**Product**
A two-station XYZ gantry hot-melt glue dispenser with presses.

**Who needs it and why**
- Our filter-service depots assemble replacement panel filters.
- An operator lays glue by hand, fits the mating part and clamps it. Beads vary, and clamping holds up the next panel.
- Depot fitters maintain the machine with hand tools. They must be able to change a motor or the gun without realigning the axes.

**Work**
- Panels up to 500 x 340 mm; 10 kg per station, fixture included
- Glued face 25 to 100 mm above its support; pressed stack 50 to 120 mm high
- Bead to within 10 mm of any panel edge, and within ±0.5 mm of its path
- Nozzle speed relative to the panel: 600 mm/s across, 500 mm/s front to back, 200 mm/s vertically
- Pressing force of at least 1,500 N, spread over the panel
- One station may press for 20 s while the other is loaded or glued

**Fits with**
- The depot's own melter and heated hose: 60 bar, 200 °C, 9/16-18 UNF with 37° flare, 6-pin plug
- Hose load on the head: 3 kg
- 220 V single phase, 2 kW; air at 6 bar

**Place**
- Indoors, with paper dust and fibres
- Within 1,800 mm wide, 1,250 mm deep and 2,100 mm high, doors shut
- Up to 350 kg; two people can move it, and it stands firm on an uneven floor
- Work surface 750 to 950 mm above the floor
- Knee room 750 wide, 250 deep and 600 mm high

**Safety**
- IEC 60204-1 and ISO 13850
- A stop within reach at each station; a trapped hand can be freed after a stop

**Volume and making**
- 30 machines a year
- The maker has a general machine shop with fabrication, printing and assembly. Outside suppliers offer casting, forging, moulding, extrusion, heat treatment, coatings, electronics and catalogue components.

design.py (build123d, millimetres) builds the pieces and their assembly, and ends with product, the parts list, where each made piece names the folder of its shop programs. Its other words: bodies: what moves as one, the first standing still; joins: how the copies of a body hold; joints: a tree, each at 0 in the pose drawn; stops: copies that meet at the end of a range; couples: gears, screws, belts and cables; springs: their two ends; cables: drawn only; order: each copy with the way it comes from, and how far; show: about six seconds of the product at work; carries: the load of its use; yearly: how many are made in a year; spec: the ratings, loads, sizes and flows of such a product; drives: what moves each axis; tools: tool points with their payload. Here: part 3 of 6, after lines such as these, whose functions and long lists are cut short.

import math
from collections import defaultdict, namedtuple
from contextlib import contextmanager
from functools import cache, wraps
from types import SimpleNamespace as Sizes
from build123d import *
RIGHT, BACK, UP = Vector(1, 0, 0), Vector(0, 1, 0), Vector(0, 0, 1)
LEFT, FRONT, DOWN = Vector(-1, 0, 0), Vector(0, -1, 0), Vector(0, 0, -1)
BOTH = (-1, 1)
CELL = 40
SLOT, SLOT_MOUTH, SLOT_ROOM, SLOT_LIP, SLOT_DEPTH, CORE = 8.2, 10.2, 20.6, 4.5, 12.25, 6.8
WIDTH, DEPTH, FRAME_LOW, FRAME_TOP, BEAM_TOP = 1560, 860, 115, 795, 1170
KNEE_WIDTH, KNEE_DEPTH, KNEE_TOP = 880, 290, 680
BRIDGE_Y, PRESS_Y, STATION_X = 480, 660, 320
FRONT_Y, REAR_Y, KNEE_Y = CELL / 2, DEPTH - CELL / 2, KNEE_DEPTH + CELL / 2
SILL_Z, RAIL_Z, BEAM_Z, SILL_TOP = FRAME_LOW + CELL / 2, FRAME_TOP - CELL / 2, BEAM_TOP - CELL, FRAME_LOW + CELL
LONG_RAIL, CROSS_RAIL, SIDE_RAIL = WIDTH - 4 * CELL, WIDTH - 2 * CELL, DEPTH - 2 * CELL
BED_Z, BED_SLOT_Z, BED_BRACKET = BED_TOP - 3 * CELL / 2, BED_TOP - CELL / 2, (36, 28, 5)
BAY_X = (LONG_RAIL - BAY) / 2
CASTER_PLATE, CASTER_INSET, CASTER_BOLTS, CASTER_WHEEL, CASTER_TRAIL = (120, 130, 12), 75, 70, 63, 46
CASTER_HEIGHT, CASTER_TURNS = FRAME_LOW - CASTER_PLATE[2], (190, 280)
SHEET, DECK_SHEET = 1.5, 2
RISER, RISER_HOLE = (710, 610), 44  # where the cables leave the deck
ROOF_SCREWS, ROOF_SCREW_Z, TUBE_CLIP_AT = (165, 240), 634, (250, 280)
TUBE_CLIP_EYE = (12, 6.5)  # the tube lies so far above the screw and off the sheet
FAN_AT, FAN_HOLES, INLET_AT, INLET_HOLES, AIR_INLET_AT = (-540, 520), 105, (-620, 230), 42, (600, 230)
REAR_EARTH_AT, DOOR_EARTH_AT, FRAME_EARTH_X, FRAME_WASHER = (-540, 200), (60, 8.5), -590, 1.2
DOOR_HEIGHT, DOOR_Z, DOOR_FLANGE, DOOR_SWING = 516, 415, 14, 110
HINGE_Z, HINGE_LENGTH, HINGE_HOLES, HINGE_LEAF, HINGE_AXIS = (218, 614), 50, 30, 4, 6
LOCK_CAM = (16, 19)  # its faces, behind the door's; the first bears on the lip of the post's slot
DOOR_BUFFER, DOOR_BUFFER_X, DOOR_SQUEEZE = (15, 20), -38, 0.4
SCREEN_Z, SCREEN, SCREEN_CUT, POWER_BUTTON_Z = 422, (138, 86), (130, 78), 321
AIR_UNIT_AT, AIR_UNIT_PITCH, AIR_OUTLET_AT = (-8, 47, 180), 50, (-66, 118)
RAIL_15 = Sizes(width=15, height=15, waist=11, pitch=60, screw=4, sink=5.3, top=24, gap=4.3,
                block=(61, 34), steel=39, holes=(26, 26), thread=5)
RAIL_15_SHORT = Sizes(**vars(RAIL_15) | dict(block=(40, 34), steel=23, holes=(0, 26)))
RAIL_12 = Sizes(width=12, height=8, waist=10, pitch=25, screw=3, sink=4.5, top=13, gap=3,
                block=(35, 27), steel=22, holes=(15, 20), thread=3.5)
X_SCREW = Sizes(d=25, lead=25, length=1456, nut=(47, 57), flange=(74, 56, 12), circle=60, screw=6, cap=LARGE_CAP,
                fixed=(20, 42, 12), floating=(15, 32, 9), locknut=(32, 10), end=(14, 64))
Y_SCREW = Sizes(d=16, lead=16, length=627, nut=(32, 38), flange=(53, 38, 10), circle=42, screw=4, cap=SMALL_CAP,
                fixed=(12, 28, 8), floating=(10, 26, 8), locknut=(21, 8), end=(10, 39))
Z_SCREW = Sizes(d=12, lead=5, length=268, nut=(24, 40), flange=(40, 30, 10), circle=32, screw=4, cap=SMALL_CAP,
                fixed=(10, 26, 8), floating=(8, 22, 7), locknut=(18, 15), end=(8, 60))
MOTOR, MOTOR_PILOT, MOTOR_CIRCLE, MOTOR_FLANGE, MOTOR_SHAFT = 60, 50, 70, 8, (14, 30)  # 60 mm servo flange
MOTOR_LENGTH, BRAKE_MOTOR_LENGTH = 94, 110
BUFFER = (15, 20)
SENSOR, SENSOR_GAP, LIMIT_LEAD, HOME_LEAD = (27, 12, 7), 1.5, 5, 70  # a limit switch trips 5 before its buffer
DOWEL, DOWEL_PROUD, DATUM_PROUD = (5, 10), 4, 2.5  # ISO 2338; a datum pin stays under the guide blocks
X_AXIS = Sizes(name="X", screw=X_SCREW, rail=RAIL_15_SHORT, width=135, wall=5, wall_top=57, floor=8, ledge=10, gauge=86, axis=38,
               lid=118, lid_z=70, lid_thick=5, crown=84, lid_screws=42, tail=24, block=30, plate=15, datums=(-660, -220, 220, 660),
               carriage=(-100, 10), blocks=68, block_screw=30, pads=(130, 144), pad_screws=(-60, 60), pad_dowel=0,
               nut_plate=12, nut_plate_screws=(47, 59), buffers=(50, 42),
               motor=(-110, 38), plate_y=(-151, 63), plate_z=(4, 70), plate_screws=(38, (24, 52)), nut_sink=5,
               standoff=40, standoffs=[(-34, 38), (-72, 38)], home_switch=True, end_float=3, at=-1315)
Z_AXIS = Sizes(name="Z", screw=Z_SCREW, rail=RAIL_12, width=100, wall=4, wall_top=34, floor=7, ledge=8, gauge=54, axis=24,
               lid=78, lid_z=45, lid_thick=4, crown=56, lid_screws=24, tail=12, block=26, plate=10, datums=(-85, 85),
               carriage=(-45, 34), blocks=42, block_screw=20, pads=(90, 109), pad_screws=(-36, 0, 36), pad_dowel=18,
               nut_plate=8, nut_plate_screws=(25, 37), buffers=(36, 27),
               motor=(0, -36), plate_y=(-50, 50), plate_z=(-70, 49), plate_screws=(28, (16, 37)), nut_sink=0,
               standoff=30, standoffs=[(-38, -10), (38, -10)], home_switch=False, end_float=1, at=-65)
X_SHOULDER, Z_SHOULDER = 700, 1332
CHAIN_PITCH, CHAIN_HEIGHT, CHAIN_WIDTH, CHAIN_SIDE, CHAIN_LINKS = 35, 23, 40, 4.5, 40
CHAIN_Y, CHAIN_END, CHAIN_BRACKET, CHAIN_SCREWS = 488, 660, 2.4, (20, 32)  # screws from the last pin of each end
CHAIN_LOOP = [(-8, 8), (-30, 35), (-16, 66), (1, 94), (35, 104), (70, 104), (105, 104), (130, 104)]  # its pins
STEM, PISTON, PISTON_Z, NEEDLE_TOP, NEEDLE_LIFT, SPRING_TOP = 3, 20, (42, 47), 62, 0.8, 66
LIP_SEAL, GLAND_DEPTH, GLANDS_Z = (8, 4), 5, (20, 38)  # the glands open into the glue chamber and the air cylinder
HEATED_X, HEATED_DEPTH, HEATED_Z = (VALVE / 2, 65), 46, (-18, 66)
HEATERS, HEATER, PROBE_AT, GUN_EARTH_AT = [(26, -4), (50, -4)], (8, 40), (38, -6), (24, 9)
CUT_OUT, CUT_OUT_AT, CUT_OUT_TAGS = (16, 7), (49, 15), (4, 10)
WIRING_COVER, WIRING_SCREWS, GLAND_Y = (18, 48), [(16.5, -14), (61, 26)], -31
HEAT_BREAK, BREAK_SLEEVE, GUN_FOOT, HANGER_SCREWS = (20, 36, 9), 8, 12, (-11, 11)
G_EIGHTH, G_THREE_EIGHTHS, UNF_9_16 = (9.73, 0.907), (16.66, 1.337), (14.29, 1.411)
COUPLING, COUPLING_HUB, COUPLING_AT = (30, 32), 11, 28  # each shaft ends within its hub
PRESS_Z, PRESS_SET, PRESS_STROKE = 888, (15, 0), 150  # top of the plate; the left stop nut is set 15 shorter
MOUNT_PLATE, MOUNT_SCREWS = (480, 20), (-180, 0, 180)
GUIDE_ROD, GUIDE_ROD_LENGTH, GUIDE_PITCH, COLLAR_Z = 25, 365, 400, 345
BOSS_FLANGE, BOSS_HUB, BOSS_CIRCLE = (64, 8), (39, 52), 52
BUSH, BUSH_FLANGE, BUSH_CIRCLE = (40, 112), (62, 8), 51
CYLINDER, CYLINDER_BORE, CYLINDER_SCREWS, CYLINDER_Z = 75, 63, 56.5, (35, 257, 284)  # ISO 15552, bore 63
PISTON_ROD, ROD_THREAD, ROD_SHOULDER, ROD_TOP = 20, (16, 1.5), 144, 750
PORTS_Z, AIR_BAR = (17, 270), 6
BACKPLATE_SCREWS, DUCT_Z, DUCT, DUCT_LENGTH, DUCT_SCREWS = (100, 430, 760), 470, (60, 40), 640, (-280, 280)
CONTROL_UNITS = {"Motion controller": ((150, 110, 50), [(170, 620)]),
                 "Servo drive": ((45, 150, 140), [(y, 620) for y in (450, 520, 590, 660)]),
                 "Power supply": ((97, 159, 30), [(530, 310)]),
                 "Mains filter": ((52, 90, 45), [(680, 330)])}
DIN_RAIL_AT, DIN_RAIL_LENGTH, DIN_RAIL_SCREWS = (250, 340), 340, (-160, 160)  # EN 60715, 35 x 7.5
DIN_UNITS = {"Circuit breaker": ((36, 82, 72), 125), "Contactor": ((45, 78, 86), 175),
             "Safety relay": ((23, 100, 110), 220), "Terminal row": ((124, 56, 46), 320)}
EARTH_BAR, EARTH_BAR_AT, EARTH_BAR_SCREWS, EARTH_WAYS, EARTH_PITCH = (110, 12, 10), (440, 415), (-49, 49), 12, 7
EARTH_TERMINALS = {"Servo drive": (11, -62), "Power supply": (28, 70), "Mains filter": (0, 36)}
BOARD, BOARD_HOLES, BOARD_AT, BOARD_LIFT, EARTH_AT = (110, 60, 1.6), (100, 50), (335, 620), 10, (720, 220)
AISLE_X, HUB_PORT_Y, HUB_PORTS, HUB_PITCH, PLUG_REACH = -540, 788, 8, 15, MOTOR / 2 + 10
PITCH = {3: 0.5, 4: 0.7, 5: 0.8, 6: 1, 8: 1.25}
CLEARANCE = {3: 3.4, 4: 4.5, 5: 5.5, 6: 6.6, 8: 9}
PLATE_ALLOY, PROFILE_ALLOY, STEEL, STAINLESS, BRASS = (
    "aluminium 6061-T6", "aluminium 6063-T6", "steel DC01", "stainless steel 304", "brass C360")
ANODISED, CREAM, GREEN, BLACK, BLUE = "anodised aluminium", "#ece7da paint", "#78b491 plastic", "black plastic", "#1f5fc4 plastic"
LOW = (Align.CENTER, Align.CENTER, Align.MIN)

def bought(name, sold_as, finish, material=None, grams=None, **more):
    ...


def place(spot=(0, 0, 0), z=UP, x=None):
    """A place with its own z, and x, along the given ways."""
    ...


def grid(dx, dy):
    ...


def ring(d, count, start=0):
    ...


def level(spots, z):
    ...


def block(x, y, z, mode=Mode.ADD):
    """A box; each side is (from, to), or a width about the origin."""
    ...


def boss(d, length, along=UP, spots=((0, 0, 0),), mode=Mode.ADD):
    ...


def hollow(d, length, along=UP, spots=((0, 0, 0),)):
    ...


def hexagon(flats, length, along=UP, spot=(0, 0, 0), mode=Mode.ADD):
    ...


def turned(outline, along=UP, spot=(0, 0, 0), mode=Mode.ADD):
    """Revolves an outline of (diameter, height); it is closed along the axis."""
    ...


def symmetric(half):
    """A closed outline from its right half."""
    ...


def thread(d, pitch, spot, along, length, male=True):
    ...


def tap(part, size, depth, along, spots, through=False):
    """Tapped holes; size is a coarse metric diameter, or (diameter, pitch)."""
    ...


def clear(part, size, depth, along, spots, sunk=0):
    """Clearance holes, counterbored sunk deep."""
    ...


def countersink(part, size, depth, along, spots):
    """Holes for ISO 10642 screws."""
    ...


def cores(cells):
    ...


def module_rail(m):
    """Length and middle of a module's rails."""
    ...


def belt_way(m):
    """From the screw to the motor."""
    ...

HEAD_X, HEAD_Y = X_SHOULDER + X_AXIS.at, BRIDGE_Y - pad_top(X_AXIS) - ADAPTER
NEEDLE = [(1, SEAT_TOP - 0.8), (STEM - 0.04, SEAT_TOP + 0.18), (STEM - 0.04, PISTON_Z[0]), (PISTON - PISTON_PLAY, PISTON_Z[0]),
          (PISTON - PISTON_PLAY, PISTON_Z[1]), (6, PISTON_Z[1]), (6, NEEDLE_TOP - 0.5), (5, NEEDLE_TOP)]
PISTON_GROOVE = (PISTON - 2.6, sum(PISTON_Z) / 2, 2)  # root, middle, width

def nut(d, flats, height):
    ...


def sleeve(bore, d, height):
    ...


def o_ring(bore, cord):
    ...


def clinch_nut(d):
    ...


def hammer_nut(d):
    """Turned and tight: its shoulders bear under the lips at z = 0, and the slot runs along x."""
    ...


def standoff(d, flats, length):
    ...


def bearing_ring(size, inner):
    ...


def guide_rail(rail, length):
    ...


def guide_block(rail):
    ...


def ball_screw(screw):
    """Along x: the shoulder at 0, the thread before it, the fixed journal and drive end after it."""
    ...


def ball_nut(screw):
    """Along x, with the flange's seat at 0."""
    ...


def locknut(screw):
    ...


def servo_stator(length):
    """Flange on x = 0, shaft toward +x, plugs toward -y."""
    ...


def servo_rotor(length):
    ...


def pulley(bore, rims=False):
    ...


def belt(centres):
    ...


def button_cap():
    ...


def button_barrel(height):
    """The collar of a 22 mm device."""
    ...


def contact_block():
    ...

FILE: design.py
def control_unit(name, terminals, fins=0):
    """A case with two fixing ears, and terminal strips (x, y, width, height) on its face."""
    (width, height, depth), _ = CONTROL_UNITS[name]
    with BuildPart() as unit:
        block(width, height, (0, depth - 6))
        fillet(unit.edges().filter_by(Axis.Z), 2)
        block(24, height + 30, (0, 2))
        for x, y, w, h in terminals:
            block((x - w / 2, x + w / 2), (y - h / 2, y + h / 2), (0, depth))
        for k in range(fins):
            block((width / 2 - 10, width / 2), height, (8 + 8 * k, 13 + 8 * k), Mode.SUBTRACT)
        clear(unit, 4, 2, UP, [(0, s * (height / 2 + 8), 0) for s in BOTH])
    return unit.part


def din_unit(name, poles):
    """A device with a row of screw terminals above and below its nose, and a foot that snaps over the top-hat rail."""
    (width, height, depth), _ = DIN_UNITS[name]
    with BuildPart() as unit:
        with BuildSketch(Plane.YZ):
            Polygon(*symmetric([(17.6, 7.5), (17.6, 6.5), (17, 6.5), (17.6, 4), (19, 4), (19, 7.5), (height / 2, 7.5),
                                (height / 2, depth - 12), (height / 4, depth - 12), (height / 4, depth)]), align=None)
        extrude(amount=width / 2, both=True)
        with Locations((0, 0, depth - 12)):
            with GridLocations(width / poles, 0.75 * height, poles, 2):
                Cylinder(2.2, 3, mode=Mode.SUBTRACT)
    return unit.part


X_GUIDE = f"profile rail 15, {module_rail(X_AXIS)[0]} long, with two short low blocks of 5.3 kN"
Y_GUIDE = f"profile rail 15, {DEPTH} long, with two low blocks of 11 kN"
Z_GUIDE = f"miniature profile rail 12, {module_rail(Z_AXIS)[0]} long, with two blocks of 2.8 kN"
X_SET, Y_SET, Z_SET = (f"rolled ball screw and nut {s.d} x {s.lead}, C7, thread {s.length} long, ends machined"
                       for s in (X_SCREW, Y_SCREW, Z_SCREW))
SERVO = "AC servo motor 60 mm, 220 V 400 W, 1.27 N m, 3000 rpm, 17-bit encoder"
BRAKE_SERVO = "AC servo motor 60 mm, 220 V 200 W, 0.64 N m, 3000 rpm, 17-bit encoder, 24 V holding brake"
PUSH_BUTTON = "compact push button 22 mm, momentary, 1 NO, with legend plate"
STOP_BUTTON = "compact emergency stop button 22 mm, 40 mm head, twist release, 2 NC"


@bought("Nut M3", "ISO4032 M3", "zinc steel")
def make_nut_m3():
    return nut(3, 5.5, 2.4)


@bought("Nut M4", "ISO4032 M4", "zinc steel")
def make_nut_m4():
    return nut(4, 7, 3.2)


@bought("Nut M5", "ISO4032 M5", "zinc steel")
def make_nut_m5():
    return nut(5, 8, 4.7)


@bought("Rod locknut", "ISO4035 M16x1.5", "zinc steel")
def make_rod_locknut():
    return nut(16, 24, 8)


@bought("Dowel", "ISO2338 5x10", "ground steel")
def make_dowel():
    d, length = DOWEL
    with BuildPart() as pin:
        turned([(d - 1, 0), (d, 0.5), (d, length - 0.5), (d - 1, length)])
    return pin.part


@bought("Clinch nut M4", "CLINCH M4", "zinc steel")
def make_clinch_nut_m4():
    return clinch_nut(4)


@bought("Clinch nut M5", "CLINCH M5", "zinc steel")
def make_clinch_nut_m5():
    return clinch_nut(5)


@bought("Hammer nut M5", "hammer nut for profile 40, slot 8, M5, steel", "zinc steel", "steel", 5)
def make_hammer_nut_m5():
    return hammer_nut(5)


@bought("Hammer nut M6", "hammer nut for profile 40, slot 8, M6, steel", "zinc steel", "steel", 5)
def make_hammer_nut_m6():
    return hammer_nut(6)


@bought("Spring lock washer", "spring lock washer M4, DIN 127 B, 4.1 x 7.6 x 0.9", "zinc steel", "steel", 0.2)
def make_spring_lock_washer():
    return sleeve(4.1, 7.6, 0.9)


@bought("Frame lock washer", "spring lock washer M5, DIN 127 B, 5.1 x 9.2 x 1.2", "zinc steel", "steel", 0.4)
def make_frame_lock_washer():
    return sleeve(5.1, 9.2, FRAME_WASHER)


@bought("Contact washer", "toothed contact washer M5, 5.3 x 20 x 1.2", "zinc steel", "steel", 2.7)
def make_contact_washer():
    return sleeve(5.3, 20, FRAME_WASHER)


LUG_MOUTH, GUN_LUG_MOUTH, TOOTHED_WASHER = (11.8, 0, 2), (11.8, 0, 1.4), 0.5
LUG_SEAT = TOOTHED_WASHER + 3.2


@bought("Toothed washer", "toothed lock washer M4, DIN 6798 A, 4.3 x 8 x 0.5", "zinc steel", "steel", 0.14)
def make_toothed_washer():
    return sleeve(4.3, 8, TOOTHED_WASHER)


def ring_lug(d, mouth=LUG_MOUTH):
    barrel = 2 * mouth[2]
    with BuildPart() as lug:
        boss(d + 4.5, 0.8)
        block((0, 7.6), 3.4, (0, 0.8))
        boss(barrel, 4.8, LEFT, [mouth])
        hollow(barrel - 1.7, 4.8, LEFT, [mouth])
        Hole(d / 2 + 0.15)
    return lug.part


@bought("Earth lug", "crimp ring terminal M4, bare, 1.5-2.5 mm2", "tin", "copper", 0.74)
def make_earth_lug():
    return ring_lug(4)


@bought("Frame earth lug", "crimp ring terminal M5, bare, 1.5-2.5 mm2", "tin", "copper", 0.8)
def make_frame_earth_lug():
    return ring_lug(5)


@bought("Gun earth lug", "crimp ring terminal M4, bare, nickel-plated, 0.25-0.5 mm2", "nickel", "copper", 0.65)
def make_gun_earth_lug():
    return ring_lug(4, GUN_LUG_MOUTH)


def lead_bush(bore, d, length):
    with BuildPart() as bush:
        turned([(d - 1, -length), (d, 1 - length), (d, 0), (d + 3, 0), (d + 3, 1)])
        Hole(bore / 2)
    return bush.part


@bought("Lead grommet", "push-in sleeve grommet for a 9 mm hole, 20 long", "black rubber", "rubber EPDM", 0.9)
def make_lead_grommet():
    return lead_bush(6, 9, 20)


@bought("Tube grommet", "push-in sleeve grommet for a 13 mm hole, 5 long", "black rubber", "rubber EPDM", 0.5)
def make_tube_grommet():
    return lead_bush(9, 13, 5)


@bought("End cap", "end cap for profile 80 x 40, slot 8", BLACK, "PA6", 11)
def make_end_cap():
    with BuildPart() as cap:
        block(2 * CELL, CELL, (0, 3))
        fillet(cap.edges().filter_by(Axis.Z), 2)
        boss(CORE + 0.08, 8, DOWN, [(x, 0, 0) for x in cores(2)])
    return cap.part


@bought("Bed bracket", "angle bracket 36 x 36 x 28 for profile 40, slot 8, M6, die-cast", "aluminium", "aluminium", 30)
def make_bed_bracket():
    leg, width, wall = BED_BRACKET
    with BuildPart() as bracket:
        with BuildSketch(Plane.XZ):
            Polygon((0, 0), (leg, 0), (leg, wall), (wall, leg), (0, leg), align=None)
        extrude(amount=width / 2, both=True)
        block((wall, leg), width - 6, (wall, leg), Mode.SUBTRACT)
        clear(bracket, 6, wall, UP, [(CELL / 2, 0, 0)])
        clear(bracket, 6, wall, RIGHT, [(0, 0, CELL / 2)])
    return bracket.part


@bought("Tube clip", "P-clip for 8 mm tube, 12 wide, hole for M4", BLACK, "PA6", 1.3)
def make_tube_clip():
    y, z = TUBE_CLIP_EYE
    with BuildPart() as clip:
        block(12, (-6, y), (0, 2))
        boss(2 * z - 1, 12, RIGHT, [(-6, y, z)])
        hollow(8.2, 12, RIGHT, [(-6, y, z)])
        clear(clip, 4, 2, UP, [(0, 0, 0)])
    return clip.part


@bought("Stem seal", "spring-energised PTFE lip seal 3 x 8 x 4, press-in, 200 bar, 260 C", "#d8d2c0 plastic", "PTFE", 0.3)
def make_stem_seal():  # its heel lies on z = 0, and its lips open toward the pressure
    d, height = LIP_SEAL
    with BuildPart() as seal:
        boss(d + 0.04, height)
        hollow(NEEDLE[1][0], height)
        hollow(STEM + 0.2, height - 1)
        with BuildSketch(Plane.XY.offset(height)):
            Circle(d / 2 - 0.7)
            Circle(STEM / 2 + 0.7, mode=Mode.SUBTRACT)
        extrude(amount=-height / 2, mode=Mode.SUBTRACT)
    return seal.part


@bought("Piston seal", "ORING 17.4x1.5", "black rubber", "rubber FKM", 0.19)
def make_piston_seal():
    return o_ring(PISTON_GROOVE[0], 1.5)


@bought("Seat seal", "ORING 14.5x1.5", "black rubber", "rubber FKM", 0.16)
def make_seat_seal():
    return o_ring(14.5, 1.5)


@bought("Inlet seal", "ORING 14.5x1.5", "black rubber", "rubber FKM", 0.16)
def make_inlet_seal():
    return o_ring(14.5, 1.5)


@bought("Port seal", "ORING 5x1.5", "black rubber", "rubber FKM", 0.07)
def make_port_seal():
    return o_ring(5, 1.5)


@bought("X cover post", "hexagon standoff M4 x 40, male and female", "zinc steel", "steel", 13)
def make_x_cover_post():
    return standoff(4, 7, X_AXIS.standoff)


@bought("Z cover post", "hexagon standoff M4 x 30, male and female", "zinc steel", "steel", 10)
def make_z_cover_post():
    return standoff(4, 7, Z_AXIS.standoff)


@bought("Board post", "hexagon standoff M3 x 10, male and female", "brass", "brass", 2)
def make_board_post():
    return standoff(3, 5.5, BOARD_LIFT)


@bought("X rail", X_GUIDE, "ground steel", "bearing steel", 2100)
def make_x_rail():
    return guide_rail(RAIL_15, module_rail(X_AXIS)[0])


@bought("X guide block", X_GUIDE, "blackened steel", "bearing steel", 95)
def make_x_guide_block():
    return guide_block(RAIL_15_SHORT)


@bought("X ball screw", X_SET, "bright steel", "bearing steel", 5400)
def make_x_ball_screw():
    return ball_screw(X_SCREW)


@bought("X ball nut", X_SET, "grey steel", "bearing steel", 658)
def make_x_ball_nut():
    return ball_nut(X_SCREW)


@bought("X locknut", "bearing locknut M20 x 1, self-locking", "blackened steel", "steel", 35)
def make_x_locknut():
    return locknut(X_SCREW)


@bought("X thrust bearing inner", "angular contact ball bearing 7004 AC, 20 x 42 x 12", "ground steel", "bearing steel", 20)
def make_x_thrust_bearing_inner():
    return bearing_ring(X_SCREW.fixed, inner=True)


@bought("X tail bearing inner", "BEARING 6002", "ground steel")
def make_x_tail_bearing_inner():
    return bearing_ring(X_SCREW.floating, inner=True)


@bought("X thrust bearing outer", "angular contact ball bearing 7004 AC, 20 x 42 x 12", "ground steel", "bearing steel", 45)
def make_x_thrust_bearing_outer():
    return bearing_ring(X_SCREW.fixed, inner=False)


@bought("X tail bearing outer", "BEARING 6002", "ground steel")
def make_x_tail_bearing_outer():
    return bearing_ring(X_SCREW.floating, inner=False)


@bought("Y rail", Y_GUIDE, "ground steel", "bearing steel", 1250)
def make_y_rail():
    return guide_rail(RAIL_15, DEPTH)


@bought("Y guide block", Y_GUIDE, "blackened steel", "bearing steel", 150)
def make_y_guide_block():
    return guide_block(RAIL_15)


@bought("Y ball screw", Y_SET, "bright steel", "bearing steel", 900)
def make_y_ball_screw():
    return ball_screw(Y_SCREW)


@bought("Y ball nut", Y_SET, "grey steel", "bearing steel", 228)
def make_y_ball_nut():
    return ball_nut(Y_SCREW)


@bought("Y locknut", "bearing locknut M12 x 1, self-locking", "blackened steel", "steel", 13)
def make_y_locknut():
    return locknut(Y_SCREW)


@bought("Y thrust bearing inner", "angular contact ball bearing 7001 AC, 12 x 28 x 8", "ground steel", "bearing steel", 7)
def make_y_thrust_bearing_inner():
    return bearing_ring(Y_SCREW.fixed, inner=True)


@bought("Y tail bearing inner", "BEARING 6000", "ground steel")
def make_y_tail_bearing_inner():
    return bearing_ring(Y_SCREW.floating, inner=True)


@bought("Y thrust bearing outer", "angular contact ball bearing 7001 AC, 12 x 28 x 8", "ground steel", "bearing steel", 14)
def make_y_thrust_bearing_outer():
    return bearing_ring(Y_SCREW.fixed, inner=False)


@bought("Y tail bearing outer", "BEARING 6000", "ground steel")
def make_y_tail_bearing_outer():
    return bearing_ring(Y_SCREW.floating, inner=False)


@bought("Z rail", Z_GUIDE, "ground steel", "bearing steel", 168)
def make_z_rail():
    return guide_rail(RAIL_12, module_rail(Z_AXIS)[0])


@bought("Z guide block", Z_GUIDE, "blackened steel", "bearing steel", 34)
def make_z_guide_block():
    return guide_block(RAIL_12)


@bought("Z ball screw", Z_SET, "bright steel", "bearing steel", 250)
def make_z_ball_screw():
    return ball_screw(Z_SCREW)


@bought("Z ball nut", Z_SET, "grey steel", "bearing steel", 137)
def make_z_ball_nut():
    return ball_nut(Z_SCREW)


@bought("Z locknut", "bearing locknut M10 x 1, self-locking", "blackened steel", "steel", 19)
def make_z_locknut():
    return locknut(Z_SCREW)


@bought("Z thrust bearing inner", "angular contact ball bearing 7000 AC, 10 x 26 x 8", "ground steel", "bearing steel", 6)
def make_z_thrust_bearing_inner():
    return bearing_ring(Z_SCREW.fixed, inner=True)


@bought("Z tail bearing inner", "BEARING 608", "ground steel")
def make_z_tail_bearing_inner():
    return bearing_ring(Z_SCREW.floating, inner=True)


@bought("Z thrust bearing outer", "angular contact ball bearing 7000 AC, 10 x 26 x 8", "ground steel", "bearing steel", 13)
def make_z_thrust_bearing_outer():
    return bearing_ring(Z_SCREW.fixed, inner=False)


@bought("Z tail bearing outer", "BEARING 608", "ground steel")
def make_z_tail_bearing_outer():
    return bearing_ring(Z_SCREW.floating, inner=False)


@bought("Servo stator", SERVO, "black paint", "aluminium", 950)
def make_servo_stator():
    return servo_stator(MOTOR_LENGTH)

@bought("Servo rotor", SERVO, "bright steel", "steel", 300)
def make_servo_rotor():
    return servo_rotor(MOTOR_LENGTH)


@bought("Brake servo stator", BRAKE_SERVO, "black paint", "aluminium", 950)
def make_brake_servo_stator():
    return servo_stator(BRAKE_MOTOR_LENGTH)


@bought("Brake servo rotor", BRAKE_SERVO, "bright steel", "steel", 280)
def make_brake_servo_rotor():
    return servo_rotor(BRAKE_MOTOR_LENGTH)


@bought("Pulley", "timing pulley HTD 5M, 24 teeth, 15 mm belt, two rims, bore 14", "aluminium", "aluminium", 56)
def make_pulley():
    return pulley(MOTOR_SHAFT[0], rims=True)


@bought("X screw pulley", "timing pulley HTD 5M, 24 teeth, 15 mm belt, no rims, bore 14", "aluminium", "aluminium", 52)
def make_x_screw_pulley():
    return pulley(X_SCREW.end[0])


@bought("Z screw pulley", "timing pulley HTD 5M, 24 teeth, 15 mm belt, no rims, bore 8", "aluminium", "aluminium", 59)
def make_z_screw_pulley():
    return pulley(Z_SCREW.end[0])


@bought("X belt", "timing belt HTD 5M, 15 wide, endless, 340 long", "black rubber", "rubber", 18, flexible=True)
def make_x_belt():
    return belt(belt_way(X_AXIS).length)


@bought("Z belt", "timing belt HTD 5M, 15 wide, endless, 240 long", "black rubber", "rubber", 13, flexible=True)
def make_z_belt():
    return belt(belt_way(Z_AXIS).length)


@bought("Yellow button", PUSH_BUTTON, "#f0a81c plastic", "PC", 3)
def make_yellow_button():
    return button_cap()


@bought("Black button", PUSH_BUTTON, BLACK, "PC", 3)
def make_black_button():
    return button_cap()


@bought("Green button", PUSH_BUTTON, "#0c8f5e plastic", "PC", 3)
def make_green_button():
    return button_cap()


@bought("Red button", PUSH_BUTTON, "#9c1420 plastic", "PC", 3)
def make_red_button():
    return button_cap()


@bought("Button contacts", PUSH_BUTTON, "grey plastic", "PA6", 22)
def make_button_contacts():
    return contact_block()


@bought("Stop contacts", STOP_BUTTON, "grey plastic", "PA6", 30)
def make_stop_contacts():
    return contact_block()


@bought("Motion controller", "motion controller, 4 axes, 32 inputs, 16 outputs, 24 V 12 W", "dark grey plastic", "ABS V0", 600)
def make_motion_controller():
    return control_unit("Motion controller", [(0, s * 44, 136, 12) for s in BOTH])


@bought("Servo drive", "AC servo drive 220 V, 2.8 A rated, 9 A peak, with safe torque off", "dark grey plastic", "ABS V0", 850)
def make_servo_drive():
    return control_unit("Servo drive", [(-10, -10, 12, 110), (11, 40, 14, 50), (11, -35, 12, 22), (*EARTH_TERMINALS["Servo drive"], 12, 14)],
                        fins=8)


@bought("Power supply", "enclosed power supply 24 V 150 W, 6.5 A, on fixing ears", "aluminium", "aluminium", 480)
def make_power_supply():
    return control_unit("Power supply", [(0, 70, 70, 12)])


@bought("Mains filter", "mains filter 250 V 16 A", "zinc steel", "steel", 350)
def make_mains_filter():
    return control_unit("Mains filter", [(0, s * 36, 34, 10) for s in BOTH])


@bought("Circuit breaker", "circuit breaker and main switch, 2 poles, C16 with 30 mA earth-leakage trip, 230 V", "white plastic", "PA6 V0", 220)
def make_circuit_breaker():
    return din_unit("Circuit breaker", 2)


@bought("Contactor", "contactor 18 A with mirror contact, coil 24 V", "grey plastic", "PA6 V0", 360)
def make_contactor():
    return din_unit("Contactor", 4)


@bought("Safety relay", "safety relay, two channels, 4 NO, with reset and feedback inputs, 24 V 2 W", "#e8c51c plastic", "PA6 V0", 190)
def make_safety_relay():
    return din_unit("Safety relay", 3)


@bought("Terminal row", "row of 20 rail terminals, 4 mm2, 32 A", "grey plastic", "PA6 V0", 220)
def make_terminal_row():
    return din_unit("Terminal row", 20)


@bought("Earth bar", "earth terminal bar, brass, 12 ways of 4 mm2, 110 long", "brass", "brass", 100)
def make_earth_bar():
    length, width, height = EARTH_BAR
    with BuildPart() as bar:
        block(length, width, (0, height))
        with Locations((0, 0, height)):
            with GridLocations(EARTH_PITCH, 1, EARTH_WAYS, 1):
                Cylinder(2.7, 3, align=LOW)
        clear(bar, 4, height, UP, [(x, 0, 0) for x in EARTH_BAR_SCREWS])
    return bar.part


COUPLING_SCREWS = (6, COUPLING[1] - 6)


@bought("Coupling", "jaw coupling 30 x 32, bores 10 and 14, 7 N m", "aluminium", "aluminium", 48)
def make_coupling():
    (d, length), hub = COUPLING, COUPLING_HUB
    with BuildPart() as coupling:
        turned([(d, 0), (d, hub), (d - 1, hub), (d - 1, length - hub), (d, length - hub), (d, length)])
        hollow(Y_SCREW.end[0] + 0.02, hub + 1)
        hollow(MOTOR_SHAFT[0] + 0.02, hub + 1, DOWN, [(0, 0, length)])
        tap(coupling, 5, 11, LEFT, [(d / 2, 0, z) for z in COUPLING_SCREWS], through=True)
    return coupling.part


def buffer(d, length):
    with BuildPart() as pad:
        turned([(4, -6), (4, 0), (d, 0), (d, length - 2), (d - 3, length)])
        thread(4, PITCH[4], (0, 0, 0), DOWN, 6)
    return pad.part


@bought("Buffer", "polyurethane buffer 15 x 20, 90 Shore A, with a stud M4", "black rubber", "TPU", 7)
def make_buffer():  # about 300 N/mm; it has 8 to 12 to give before metal meets
    return buffer(*BUFFER)


@bought("Door buffer", "rubber buffer 15 x 30 with a stud M4", "black rubber", "rubber NR", 9)
def make_door_buffer():
    return buffer(*DOOR_BUFFER)


@bought("Proximity switch", "inductive proximity sensor, flat, 24 V NPN, 4 mm", BLACK, "PBT", 12)
def make_proximity_switch():
    with BuildPart() as sensor:
        block(*SENSOR[:2], (0, SENSOR[2]))
        clear(sensor, 3, SENSOR[2], DOWN, [(0, 0, SENSOR[2])], sunk=3)
    return sensor.part


@bought("Ball bush", "linear ball bush 25 x 40 x 112, long, centre flange", "ground steel", "bearing steel", 540)
def make_ball_bush():
    (d, length), (flange, thick) = BUSH, BUSH_FLANGE
    d, end = d - 0.02, (length - thick) / 2
    with BuildPart() as bush:
        turned([(d - 2, -thick - end), (d, 1 - thick - end), (d, -thick), (flange, -thick), (flange, 0), (d, 0), (d, end - 1), (d - 2, end)])
        Hole(GUIDE_ROD / 2 + 0.02)
        clear(bush, 5, thick, DOWN, level(ring(BUSH_CIRCLE, 4, 45), 0))
    return bush.part


# ---------------------------------------------------------------- air equipment

AIR_CYLINDER = "air cylinder 63 x 200, through rod, adjustable stroke, cushioned, two reed switches, 1680 N at 6 bar"
CYLINDER_FOOT = BEAM_TOP + MOUNT_PLATE[1]
STOP_NUT, REED_Y = (16, 21, 107, 125), 14  # bumper, washer, sleeve and hexagon end so high
PRESS_PISTON, REED_LEAD = 22, 2  # the piston's length; its magnet stops so far past the middle of a switch


def reed_heights(raised):
    """A switch at each end of the stroke that the stop nut leaves."""
    top = CYLINDER_Z[1] - PRESS_PISTON / 2
    return top - PRESS_STROKE + raised + REED_LEAD, top - REED_LEAD


@bought("Cylinder barrel", AIR_CYLINDER, ANODISED, "aluminium", 1000)
def make_cylinder_barrel():
    low, top, _ = CYLINDER_Z
    with BuildPart() as barrel:
        with BuildSketch(Plane.XY.offset(low)):
            Circle(CYLINDER_BORE / 2 + 3)
            for turn in (45, -45):  # the tie rods lie in four lobes
                SlotCenterToCenter(CYLINDER_SCREWS * math.sqrt(2) - 2, 14, rotation=turn)
            with Locations((33, REED_Y)):
                Rectangle(8, 11)
            with Locations((35, REED_Y)):
                Rectangle(4, 6, mode=Mode.SUBTRACT)
            Circle(CYLINDER_BORE / 2, mode=Mode.SUBTRACT)
        extrude(amount=top - low)
    return barrel.part


@bought("Cylinder caps", AIR_CYLINDER, "#23262e paint", "aluminium", 950)
def make_cylinder_caps():
    low, high, top = CYLINDER_Z
    with BuildPart() as caps:
        for z in ((0, low), (high, top)):
            block(CYLINDER, CYLINDER, z)
        fillet(caps.edges().filter_by(Axis.Z), 7)
        boss(44.9, 4, DOWN)
        Hole(PISTON_ROD / 2 + 0.05)
        tap(caps, 8, 17, UP, level(grid(CYLINDER_SCREWS, CYLINDER_SCREWS), 0))
        ports = [(CYLINDER / 2, 0, z) for z in PORTS_Z]
        tap(caps, G_THREE_EIGHTHS, 10, LEFT, ports)
        for z, way in zip(PORTS_Z, (UP, DOWN)):
            hollow(6, 20, way, [(26, 0, z)])
    return caps.part


@bought("Reed switch", AIR_CYLINDER, BLACK, "PA6", 6)
def make_reed_switch():
    with BuildPart() as reed:
        block((33, 38), (REED_Y - 3, REED_Y + 3), 24)
    return reed.part


@bought("Cylinder rod", AIR_CYLINDER, "grey steel", "steel C45", 1550)
def make_cylinder_rod():
    """In the press plate's frame."""
    d, pitch = ROD_THREAD
    piston, neck = CYLINDER_FOOT + CYLINDER_Z[1] - PRESS_Z - PRESS_STROKE, ROD_TOP - 110
    with BuildPart() as rod:
        turned([(d, ROD_SHOULDER - 32), (d, ROD_SHOULDER), (PISTON_ROD, ROD_SHOULDER), (PISTON_ROD, piston - PRESS_PISTON),
                (CYLINDER_BORE - 0.1, piston - PRESS_PISTON), (CYLINDER_BORE - 0.1, piston), (PISTON_ROD, piston), (PISTON_ROD, neck),
                (d, neck), (d, ROD_TOP - 1), (d - 2, ROD_TOP)])
        thread(d, pitch, (0, 0, ROD_SHOULDER), DOWN, 32)
        thread(d, pitch, (0, 0, ROD_TOP), DOWN, ROD_TOP - neck)
    return rod.part


@bought("Stroke bumper", AIR_CYLINDER, BLACK, "TPU", 14)
def make_stroke_bumper():
    return sleeve(PISTON_ROD + 0.4, 36, STOP_NUT[0])


@bought("Stroke washer", AIR_CYLINDER, "zinc steel", "steel", 26)
def make_stroke_washer():
    return sleeve(PISTON_ROD + 0.4, 35, STOP_NUT[1] - STOP_NUT[0])


@bought("Stroke nut", AIR_CYLINDER, "blackened steel", "steel", 420)
def make_stroke_nut():
    _, low, neck, top = STOP_NUT
    with BuildPart() as body:
        turned([(34, low), (34, neck - 1), (32, neck)])
        hexagon(24, top - neck, UP, (0, 0, neck))
        hollow(PISTON_ROD + 1, top - 28)
        tap(body, ROD_THREAD, 28, DOWN, [(0, 0, top)], through=True)
    return body.part


@bought("Floating joint", "floating joint M16 x 1.5", "blackened steel", "steel", 480)
def make_floating_joint():
    """In the press plate's frame."""
    d, pitch = ROD_THREAD
    low, top = BOSS_HUB[1] - 22, ROD_SHOULDER - 10
    with BuildPart() as joint:
        turned([(d, low), (d, 76), (38, 76), (45, 80), (45, 113), (39, 117)])
        hexagon(27, top - 117, UP, (0, 0, 117))
        tap(joint, ROD_THREAD, 25, DOWN, [(0, 0, top)])
        thread(d, pitch, (0, 0, low), UP, 36)
    return joint.part


THROTTLE, THROTTLE_OUTLET = "meter-out throttle valve G3/8 for 8 mm tube", (30, 0, 12)


@bought("Throttle stem", THROTTLE, "nickel", "brass", 45)
def make_throttle_stem():
    with BuildPart() as stem:
        turned([(G_THREE_EIGHTHS[0], -8), (G_THREE_EIGHTHS[0], 0), (21, 0), (21, 2), (14, 2), (14, 26), (6, 26), (6, 31), (14, 31), (14, 38)])
        thread(*G_THREE_EIGHTHS, (0, 0, 0), DOWN, 8)
    return stem.part


@bought("Throttle banjo", THROTTLE, BLACK, "PBT", 12)
def make_throttle_banjo():
    with BuildPart() as banjo:
        boss(22, 20, UP, [(0, 0, 2)])
        boss(14, THROTTLE_OUTLET[0], LEFT, [THROTTLE_OUTLET])
        Hole(7)
    return banjo.part


AIR_UNIT = "filter-regulator with gauge, lubricator and slide valve, G1/4, 0.05 to 0.85 MPa"
AIR_UNIT_ENDS = (-82, 100)


@bought("Air unit body", AIR_UNIT, "zinc steel", "aluminium", 380)
def make_air_unit_body():
    with BuildPart() as body:
        for x in (0, AIR_UNIT_PITCH):
            block((x - 20, x + 20), 40, 42)
        chamfer(body.edges().filter_by(Axis.Z), 4)
        block((0, AIR_UNIT_PITCH), 30, 34)
        for end, way in zip(AIR_UNIT_ENDS, (RIGHT, LEFT)):
            boss(13, 70, way, [(end, 0, 0)])
            hexagon(17, 9, way, Vector(end, 0, 0) + way * 14)
        boss(16, 30, UP, [(AIR_UNIT_PITCH, 0, 0)])
        tap(body, 4, 10, FRONT, [(x, 20, 0) for x in (0, AIR_UNIT_PITCH)])
    return body.part


@bought("Air unit knobs", AIR_UNIT, BLACK, "acetal (POM)", 60)
def make_air_unit_knobs():
    with BuildPart() as knobs:
        turned([(39, 21), (37, 30), (27, 38), (27, 44), (29, 44), (28, 71), (24, 74)])
        boss(17, 17, UP, [(AIR_UNIT_PITCH, 0, 30)])
        turned([(12, -108), (16, -94), (7, -94), (7, -88)])  # drain
        block(28, (-27, -21), (-14, 14))  # case of the gauge
    return knobs.part


@bought("Air unit bowls", AIR_UNIT, "clear", "PC", 50)
def make_air_unit_bowls():
    with BuildPart() as bowls:
        for x in (0, AIR_UNIT_PITCH):
            turned([(14, -88), (27, -83), (31, -74), (32, -21)], UP, (x, 0, 0))
            turned([(12, -85), (23, -81), (27, -73), (28, -21)], UP, (x, 0, 0), Mode.SUBTRACT)
    return bowls.part


@bought("Air unit trim", AIR_UNIT, BLUE, "aluminium", 40)
def make_air_unit_trim():
    with BuildPart() as trim:
        turned([(26, 22), (26, 29), (22, 33), (22, 47), (26, 51), (26, 58)], LEFT)  # sleeve of the slide valve
        hollow(13, 60, LEFT)
        for x in (0, AIR_UNIT_PITCH):
            block((x - 15, x + 15), (-21, -20), 38)
    return trim.part


@bought("Gauge dial", AIR_UNIT, "white plastic", "PC", 2)
def make_gauge_dial():
    with BuildPart() as dial:
        boss(21, 1, FRONT, [(0, -27, 0)])
        with BuildSketch(Plane.XZ.offset(28)):
            with PolarLocations(8, 11, -45, 297):
                Rectangle(2.5, 0.5)
        extrude(amount=-0.3, mode=Mode.SUBTRACT)
    return dial.part


BULKHEAD = "self-closing bulkhead push-in elbow for 8 mm tube, M14 x 1, with nut"


@bought("Bulkhead elbow", BULKHEAD, "#3d7396 plastic", "PBT", 20)
def make_bulkhead_elbow():
    with BuildPart() as elbow:
        turned([(14, -12), (14, 0), (17, 0), (17, 3), (12, 3), (12, 20)])
        boss(11, 22, LEFT, [(0, 0, 13)])
        thread(14, 1, (0, 0, 0), DOWN, 12)
    return elbow.part


@bought("Bulkhead nut", BULKHEAD, "nickel", "brass", 5)
def make_bulkhead_nut():
    thread(14, 1, (0, 0, 0), UP, 4, male=False)
    return nut(14, 18, 4)


MANIFOLD_SCREWS, HUB_SCREWS = [(-56, -CELL / 2), (56, CELL / 2)], [(s * 68, CELL / 2) for s in BOTH]


@bought("Valve manifold", "manifold with two 5/3 exhaust-centre solenoid valves G1/4, 24 V 3 W, a pilot check with hand release "
        "on each lifting port, a regulator for the presses and a pressure switch", "aluminium", "aluminium", 1100)
def make_valve_manifold():
    with BuildPart() as manifold:
        block(130, 70, (0, 22))
        for x in (-20, 20):
            block((x - 11, x + 11), 60, (22, 52))
            block((x - 10, x + 10), 104, (26, 48))
            boss(14, 8, UP, [(x, s * 12, 52) for s in BOTH])
        block((38, 62), (-30, -4), (22, 50))
        turned([(30, 22), (30, 44), (22, 48), (22, 70)], UP, (-48, 15, 0))
        clear(manifold, 5, 22, UP, level(MANIFOLD_SCREWS, 0))
    return manifold.part


# ---------------------------------------------------------------- gun fittings

@bought("Cartridge heater", "cartridge heater 8 x 38, 220 V 100 W", "stainless steel", STAINLESS, 9)
def make_cartridge_heater():
    with BuildPart() as heater:
        boss(HEATER[0] - 0.04, HEATER[1] - 2)
    return heater.part


@bought("Temperature probe", "screw-in PT100 temperature sensor M4", "stainless steel", STAINLESS, 2.3)
def make_temperature_probe():
    with BuildPart() as probe:
        hexagon(7, 4)
        boss(4, 10, DOWN)
        thread(4, PITCH[4], (0, 0, 0), DOWN, 10)
    return probe.part


@bought("Thermal cut-out", "ceramic thermal cut-out with stud M4, opens at 230 C, hand reset, 250 V 10 A", "white plastic", "ceramic", 5)
def make_thermal_cut_out():
    x, reach = CUT_OUT_TAGS
    with BuildPart() as switch:
        turned([(4, -6), (4, 0), (CUT_OUT[0], 0), CUT_OUT])
        for s in BOTH:
            block((s * x - 0.4, s * x + 0.4), 4.8, (0, reach))
        thread(4, PITCH[4], (0, 0, 0), DOWN, 6)
    return switch.part


@bought("Break sleeve", "spacer sleeve 8 x 5.3 x 9, stainless", "stainless steel", STAINLESS, 2)
def make_break_sleeve():
    return sleeve(5.3, BREAK_SLEEVE, HEAT_BREAK[2])


@bought("Pipe fitting", "compression fitting G1/8 for 6 mm pipe", "nickel", "brass", 14)
def make_pipe_fitting():
    with BuildPart() as fitting:
        turned([(G_EIGHTH[0], -6.5), (G_EIGHTH[0], 8)])
        hexagon(12, 4)
        hexagon(12, 9, UP, (0, 0, 6))
        Hole(2)
        hollow(6, 9, UP, [(0, 0, 6)])
        thread(*G_EIGHTH, (0, 0, 0), DOWN, 6.5)
    return fitting.part


@bought("Gun solenoid", "3/2 solenoid valve G1/8, 24 V 3 W", "#3a3230 plastic", "aluminium", 75)
def make_gun_solenoid():
    with BuildPart() as valve:
        block(16, 20, (0, 24))
        block(20, (-18, 12), (24, 44))
        boss(11, 6, UP, [(0, 0, 44)])
        tap(valve, G_EIGHTH, 8, UP, [(0, 0, 0)])
    return valve.part


@bought("Glue inlet", "filter nipple 9/16-18 with 200 mesh screen and swivel elbow, 37 degree flare", "nickel", "steel", 75)
def make_glue_inlet():
    """Screws in toward -z; the hose end points along x."""
    d, pitch = UNF_9_16
    with BuildPart() as inlet:
        turned([(8, -24), (8, -10), (d, -10), (d, 0), (12, 0), (12, 38)])
        hexagon(19, 8)
        hexagon(17, 13, UP, (0, 0, 16))
        block(15, 15, (31, 46))
        turned([(d, 0), (d, 22), (8, 26)], RIGHT, (0, 0, 38.5))
        hollow(6, 65, UP, [(0, 0, -24)])
        hollow(5, 26, RIGHT, [(0, 0, 38.5)])
        thread(d, pitch, (0, 0, 0), DOWN, 10)
    return inlet.part


CORDSET = "armoured gun cordset with gland and 6-pin plug for the heated hose, 250 V"
CONDUIT = [(x, GLAND_Y, z) for x, z in ((83, 0), (120, 0), (120, 76), (26, 125))]
PLUG_WAY = (Vector(CONDUIT[-1]) - Vector(CONDUIT[-2])).normalized()


@bought("Cordset gland", CORDSET, "brass", "brass", 16)
def make_cordset_gland():
    spot = (HEATED_X[1], GLAND_Y, 0)
    with BuildPart() as gland:
        turned([(10, -5), (10, 0), (12, 0), (12, CONDUIT[0][0] - HEATED_X[1])], RIGHT, spot)
        hexagon(14, 11, RIGHT, spot)
        thread(10, 1, spot, LEFT, 5)
    return gland.part


@bought("Cordset armour", CORDSET, "stainless steel", STAINLESS, 40)
def make_cordset_armour():
    with BuildPart() as armour:
        with BuildLine():
            FilletPolyline(*CONDUIT, radius=36)
        with BuildSketch(Plane(place(CONDUIT[0], RIGHT))):
            Circle(3.5)
        sweep()
    return armour.part


@bought("Cordset plug", CORDSET, "#3c3f22 paint", "aluminium", 35)
def make_cordset_plug():
    with BuildPart() as plug:
        turned([(12, 0), (18, 4), (18, 10), (21, 10), (21, 32), (24, 32), (24, 44)], PLUG_WAY, CONDUIT[-1])
    return plug.part


# ---------------------------------------------------------------- controls and cabinet fittings

@bought("Button bezel", PUSH_BUTTON, "aluminium", "aluminium", 14)
def make_button_bezel():
    with BuildPart() as bezel:
        block(30, (-26, 15), (0, 1))  # legend plate
        button_barrel(12)
    return bezel.part


@bought("Stop barrel", STOP_BUTTON, "#f08a24 plastic", "PA6", 14)
def make_stop_barrel():
    with BuildPart() as barrel:
        button_barrel(19)
    return barrel.part


@bought("Stop mushroom", STOP_BUTTON, "#dc3a40 plastic", "PA6", 14)
def make_stop_mushroom():
    with BuildPart() as head:
        turned([(22.5, 14), (22.5, 23), (40, 24), (40, 31), (35, 35), (22, 37), (18, 37), (14, 35.5)])
    return head.part


TOUCH_SCREEN = "touch panel 4.3 inch, 24 V 5 W, with fixing clamps"


@bought("Screen case", TOUCH_SCREEN, "#2c3038 plastic", "ABS", 260)
def make_screen_case():
    with BuildPart() as case:
        block(*SCREEN, (0, 5))
        fillet(case.edges().filter_by(Axis.Z), 4)
        block(*SCREEN_CUT, (-30, 0))
        block(108, 60, (4, 5), Mode.SUBTRACT)
        hollow(3, 0.5, DOWN, [(0, -36, 5)])  # power lamp
    return case.part


@bought("Screen face", TOUCH_SCREEN, "#565a64 plastic", "glass", 20)
def make_screen_face():
    with BuildPart() as face:
        block(96, 54, (4, 4.8))
    return face.part


@bought("Screen clamp", TOUCH_SCREEN, BLACK, "PA6", 20)
def make_screen_clamp():
    with BuildPart() as clamp:
        block(SCREEN[0] + 4, SCREEN[1] + 4, (-SHEET - 6, -SHEET))
        block(*SCREEN_CUT, 30, Mode.SUBTRACT)
    return clamp.part


@bought("Sensor hub", "sensor and valve distribution box, 16 ports, 24 V", BLACK, "PBT", 300)
def make_sensor_hub():
    with BuildPart() as hub:
        block(150, 60, (0, 4))
        block(120, 60, (0, 28))
        with Locations((0, 0, 28)):
            with GridLocations(HUB_PITCH, 30, HUB_PORTS, 2):
                Cylinder(5, 4, align=LOW)
        clear(hub, 5, 4, UP, level(HUB_SCREWS, 0))
    return hub.part


@bought("Top-hat rail", "mounting rail EN 60715, 35 x 7.5, 340 long", "zinc steel", "steel", 120)
def make_top_hat_rail():
    with BuildPart() as rail:
        with BuildSketch(Plane.YZ):
            Polygon(*symmetric([(13.5, 0), (13.5, 6.5), (17.5, 6.5), (17.5, 7.5), (12.5, 7.5), (12.5, 1)]), align=None)
        extrude(amount=DIN_RAIL_LENGTH / 2, both=True)
        clear(rail, 4, 1, UP, [(x, 0, 0) for x in DIN_RAIL_SCREWS])
    return rail.part


@bought("Wiring duct", "slotted wiring duct 60 x 40, 640 long", "grey plastic", "PVC", 220)
def make_wiring_duct():
    width, height = DUCT
    with BuildPart() as duct:
        block(DUCT_LENGTH, width, (0, height))
        block(DUCT_LENGTH, width - 4, (2, height), Mode.SUBTRACT)
        with Locations((0, 0, 10)):
            with GridLocations(25, 1, 25, 1):
                Box(8, width, height, align=LOW, mode=Mode.SUBTRACT)
        clear(duct, 4, 2, UP, [(x, 0, 0) for x in DUCT_SCREWS])
    return duct.part


@bought("Cabinet fan", "axial fan 120 x 120 x 25, 24 V 4 W", BLACK, "PBT", 160)
def make_cabinet_fan():
    with BuildPart() as fan:
        block(120, 120, (0, 25))
        fillet(fan.edges().filter_by(Axis.Z), 6)
        Hole(58)
        boss(42, 23)
        block(118, 5, (0, 3))
        block(5, 118, (0, 3))
        with Locations((0, 0, 13)):
            with PolarLocations(37, 7):
                Box(36, 24, 1.5, rotation=(35, 0, 0))
        clear(fan, 4, 25, UP, level(grid(FAN_HOLES, FAN_HOLES), 0))
    return fan.part


@bought("Mains inlet", "appliance inlet IEC 60320 C20, 250 V 16 A", BLACK, "PA6 V0", 25)
def make_mains_inlet():
    with BuildPart() as inlet:
        block(53, 33, (0, 3))
        fillet(inlet.edges().filter_by(Axis.Z), 6)
        block(31.5, 24, (-24, 0))
        block(28.5, 21, (-19, 3), Mode.SUBTRACT)
        for x, y in ((-6.5, -4), (6.5, -4), (0, 4)):
            block((x - 2.5, x + 2.5), (y - 1, y + 1), (-19, -3))
        clear(inlet, 3, 3, UP, [(s * INLET_HOLES / 2, 0, 0) for s in BOTH])
    return inlet.part


@bought("Grommet", "rubber grommet for a 44 mm hole in 2 mm sheet", "black rubber", "rubber EPDM", 8)
def make_grommet():
    with BuildPart() as grommet:
        turned([(RISER_HOLE, -3), (RISER_HOLE + 4, 0), (RISER_HOLE, 0), (RISER_HOLE, DECK_SHEET), (RISER_HOLE + 8, DECK_SHEET),
                (RISER_HOLE + 4, DECK_SHEET + 3)])
        Hole(RISER_HOLE / 2 - 4)
    return grommet.part


DRAG_CHAIN = "drag chain 18 x 31, 47 links of 35, bend radius 48, with end brackets"


def chain_run(pins):
    """Links from pin to pin in the x z plane, and an end bracket after the last."""
    links = [(Vector(*a), Vector(*b) - Vector(*a)) for a, b in zip(pins, pins[1:])]
    middles = [Location(a + run / 2, math.degrees(math.atan2(run.Y, run.X))) for a, run in links]
    (x, z), inner = pins[-1], CHAIN_WIDTH / 2 - CHAIN_SIDE
    with BuildSketch() as side:
        with Locations(*pins):
            Circle(CHAIN_HEIGHT / 2 - 0.2)
        with Locations(*middles):
            Rectangle(CHAIN_PITCH - 6, CHAIN_HEIGHT)
        with Locations(*pins):
            Circle(2.5, mode=Mode.SUBTRACT)
    with BuildSketch() as rungs:
        with Locations(*middles):
            with GridLocations(1, CHAIN_HEIGHT - 2.5, 1, 2):
                Rectangle(14, 2.5)
    extrude(Plane.XZ * rungs.sketch, inner, both=True)
    for s in BOTH:
        extrude(Plane.XZ.offset(s * inner) * side.sketch, CHAIN_SIDE, dir=FRONT * s, clean=False)
        hollow(CHAIN_HEIGHT - 5, 0.8, BACK * s, [(a, -s * CHAIN_WIDTH / 2, b) for a, b in pins])
    low = z - CHAIN_HEIGHT / 2
    block((x, x + CHAIN_SCREWS[1] + 7), CHAIN_WIDTH, (low, low + CHAIN_BRACKET))
    for s in BOTH:
        block((x + 5, x + CHAIN_SCREWS[1] + 7), (s * inner, s * CHAIN_WIDTH / 2), (low, low + CHAIN_HEIGHT - 2))
    hollow(CLEARANCE[4], 3, UP, [(x + dx, 0, low) for dx in CHAIN_SCREWS])


@bought("Chain lower run", DRAG_CHAIN, "#20242e plastic", "PA6", 620)
def make_chain_lower_run():
    with BuildPart() as run:
        chain_run([(k * CHAIN_PITCH, 0) for k in range(CHAIN_LINKS + 1)])
    return run.part


@bought("Chain loop", DRAG_CHAIN, "#20242e plastic", "PA6", 110)
def make_chain_loop():
    with BuildPart() as run:
        chain_run(CHAIN_LOOP)
        block(200, 2 * CHAIN_WIDTH, CHAIN_HEIGHT + 0.6, Mode.SUBTRACT)
    return run.part


CASTER = "levelling caster, 63 mm wheel, 90 mm plate, 250 kg"
CASTER_FOOT, CASTER_STEM = (-16, 0, 0), (12, 1.75)


@bought("Caster top", CASTER, "zinc steel", "steel", 350)
def make_caster_top():
    with BuildPart() as top:
        block(90, 90, (CASTER_HEIGHT - 5, CASTER_HEIGHT))
        fillet(top.edges().filter_by(Axis.Z), 8)
        clear(top, 8, 5, DOWN, level(grid(CASTER_BOLTS, CASTER_BOLTS), CASTER_HEIGHT))
    return top.part


@bought("Caster body", CASTER, CREAM, "aluminium", 520)
def make_caster_body():
    """The wheel trails along +x; the thumbwheel of the foot shows in a window on each side."""
    axle = (CASTER_TRAIL, -19, CASTER_WHEEL / 2)
    with BuildPart() as body:
        with BuildSketch(Plane.XZ) as fork:
            Polygon((0, 22), (58, 16), (58, 62), (66, 72), (34, 92), (0, 92), align=None)
            fillet(fork.vertices().group_by(Axis.Y)[0], 12)
        extrude(amount=19, both=True)
        turned([(62, 16), (68, 20), (68, 72), (60, 76)], UP, CASTER_FOOT)
        turned([(66, 66), (74, 74), (74, CASTER_HEIGHT - 11), (66, CASTER_HEIGHT - 9), (66, CASTER_HEIGHT - 5)])
        hollow(CASTER_WHEEL + 4, 28, BACK, [(CASTER_TRAIL, -14, CASTER_WHEEL / 2)])
        hollow(54, 68, UP, [CASTER_FOOT])
        block((-40, 2), 80, (42, 68), Mode.SUBTRACT)
        turned([(12, -1.5), (12, 0), (8, 0), (8, 38), (12, 38), (12, 39.5)], BACK, axle)
        tap(body, CASTER_STEM, 14, UP, [Vector(CASTER_FOOT) + UP * 68])
    return body.part


@bought("Caster wheel", CASTER, BLACK, "PA6", 90)
def make_caster_wheel():
    with BuildPart() as wheel:
        boss(CASTER_WHEEL, 26, BACK, [(CASTER_TRAIL, -13, CASTER_WHEEL / 2)])
        fillet(wheel.edges().filter_by(GeomType.CIRCLE), 4)
        hollow(8, 26, BACK, [(CASTER_TRAIL, -13, CASTER_WHEEL / 2)])
    return wheel.part


@bought("Caster thumbwheel", CASTER, "#c4202a plastic", "PA6", 25)
def make_caster_thumbwheel():
    with BuildPart() as wheel:
        with BuildSketch(Plane.XY.offset(56)):
            with Locations(CASTER_FOOT):
                Circle(26.5)
                Circle(CASTER_STEM[0] / 2, mode=Mode.SUBTRACT)
                with PolarLocations(28, 12):
                    Circle(4, mode=Mode.SUBTRACT)
        extrude(amount=12)
    return wheel.part


@bought("Caster foot", CASTER, BLACK, "steel", 200)
def make_caster_foot():
    with BuildPart() as foot:
        turned([(48, 8), (53, 11), (53, 50), (30, 56), (12, 56), (12, 78)], UP, CASTER_FOOT)
        thread(*CASTER_STEM, Vector(CASTER_FOOT) + UP * 56, UP, 22)
    return foot.part


HINGE, LOCK = "profile hinge 60 x 50, zinc, for M5 screws", "flush cabinet lock 30 x 88 with quarter-turn cam"


def hinge_leaf(side):
    """The pin lies on z; the frame's leaf (-1) has the outer knuckles and the pin, the door's (1) the middle one."""
    with BuildPart() as leaf:
        block((0, side * 30), (HINGE_AXIS - HINGE_LEAF, HINGE_AXIS), HINGE_LENGTH)
        fillet(leaf.edges().filter_by(Axis.Y).sort_by(lambda e: abs(e.center().X))[-2:], 4)
        Cylinder(5.5, HINGE_LENGTH)
        if side < 0:
            block(13, 13, 20.2, Mode.SUBTRACT)
            Cylinder(2.5, HINGE_LENGTH)
        else:
            for s in BOTH:
                block(13, 13, (s * 10, s * HINGE_LENGTH), Mode.SUBTRACT)
            Hole(2.55)
        countersink(leaf, 5, HINGE_LEAF, BACK, [(side * CELL / 2, HINGE_AXIS - HINGE_LEAF, s * HINGE_HOLES / 2) for s in BOTH])
    return leaf.part


@bought("Hinge frame leaf", HINGE, "zinc steel", "zinc", 50)
def make_hinge_frame_leaf():
    return hinge_leaf(-1)


@bought("Hinge door leaf", HINGE, "zinc steel", "zinc", 40)
def make_hinge_door_leaf():
    return hinge_leaf(1)


@bought("Lock body", LOCK, "aluminium", "zinc", 80)
def make_lock_body():
    with BuildPart() as body:
        for length, width, y, height in ((88, 30, 19, 3), (66, 19, 16, 6)):
            with BuildSketch():
                with Locations((0, y)):
                    SlotOverall(length, width, rotation=90)
            extrude(amount=height)
        with BuildSketch(Plane.XY.offset(6)):  # seam round the flush lever, which is drawn shut
            with Locations((0, 28)):
                SlotOverall(36, 14, rotation=90)
                SlotOverall(34.4, 12.4, rotation=90, mode=Mode.SUBTRACT)
        extrude(amount=-1, mode=Mode.SUBTRACT)
        boss(22, LOCK_CAM[0] - 0.1, DOWN)
        Hole(6.05)
        thread(22, 1.5, (0, 0, 0), DOWN, 12)
    return body.part


@bought("Lock nut", LOCK, "zinc steel", "steel", 9)
def make_lock_nut():
    thread(22, 1.5, (0, 0, 0), UP, 5, male=False)
    return nut(22, 27, 5)


@bought("Lock plug", LOCK, BLUE, "zinc", 18)
def make_lock_plug():
    with BuildPart() as plug:
        turned([(12, -LOCK_CAM[0]), (12, 6.1), (15, 6.1), (15, 8)])
        block(8, 8, (-LOCK_CAM[1], 0))
        block(1.5, 8, (0, 8), Mode.SUBTRACT)
        tap(plug, 5, 10, UP, [(0, 0, -LOCK_CAM[1])])
    return plug.part


@bought("Lock cam", LOCK, "zinc steel", "steel", 20)
def make_lock_cam():
    with BuildPart() as cam:
        block((-9, 51), 16, (-LOCK_CAM[1], -LOCK_CAM[0]))
        fillet(cam.edges().filter_by(Axis.Z), 5)
        chamfer(cam.edges().group_by(Axis.Z)[-1], 1)  # draws the door onto its buffer
        block(8, 8, 50, Mode.SUBTRACT)
    return cam.part


# ---------------------------------------------------------------- putting it together

PLACES, BODIES = defaultdict(list), defaultdict(list)
ORDER, JOINS, JOINTS, STOPS, COUPLES, DRIVES, CABLES = [], [], [], [], [], [], []
HERE = Location()
SCREW_LENGTHS = (6, 8, 10, 12, 16, 20, 25, 30, 35)
BACKPLATE_AT, SCREEN_PANEL_AT = place((DECK_SHEET - CROSS_RAIL / 2, 0, 0), RIGHT), Pos(BAY_X, 0, SILL_TOP)
REAR_PANEL_AT = place((0, DEPTH + SHEET, 0), FRONT)
GUN_EARTH = place((GUN_EARTH_AT[0], -HEATED_DEPTH / 2, GUN_EARTH_AT[1]), FRONT)
DOOR_EARTH = place((-BAY_X - DOOR_EARTH_AT[0], DOOR_EARTH_AT[1], DOOR_Z + DOOR_HEIGHT / 2 - SHEET), DOWN, LEFT)
FRAME_EARTH = place((FRAME_EARTH_X, REAR_Y, SILL_TOP + FRAME_WASHER), UP, FRONT)
TUBE_CLIP_SEAT = place((KNEE_WIDTH / 2 + SHEET, *TUBE_CLIP_AT), RIGHT)
MANIFOLD_AT, HUB_AT = place((0, BRIDGE_Y + CELL, BEAM_Z), BACK, LEFT), place((0, DEPTH - CELL, BEAM_Z), FRONT)
X_MODULE_AT, Z_MODULE_AT = place((X_SHOULDER, BRIDGE_Y, BEAM_Z), FRONT), place((HEAD_X, HEAD_Y, Z_SHOULDER), FRONT, UP)


def numbers(vector):
    return [round(v, 4) + 0 for v in vector]


def longest(d, grip, tapped):
    """The longest stock screw that leaves a pitch and a half of the thread unused."""
    return max(length for length in SCREW_LENGTHS if length <= grip + tapped - 1.5 * PITCH[d])
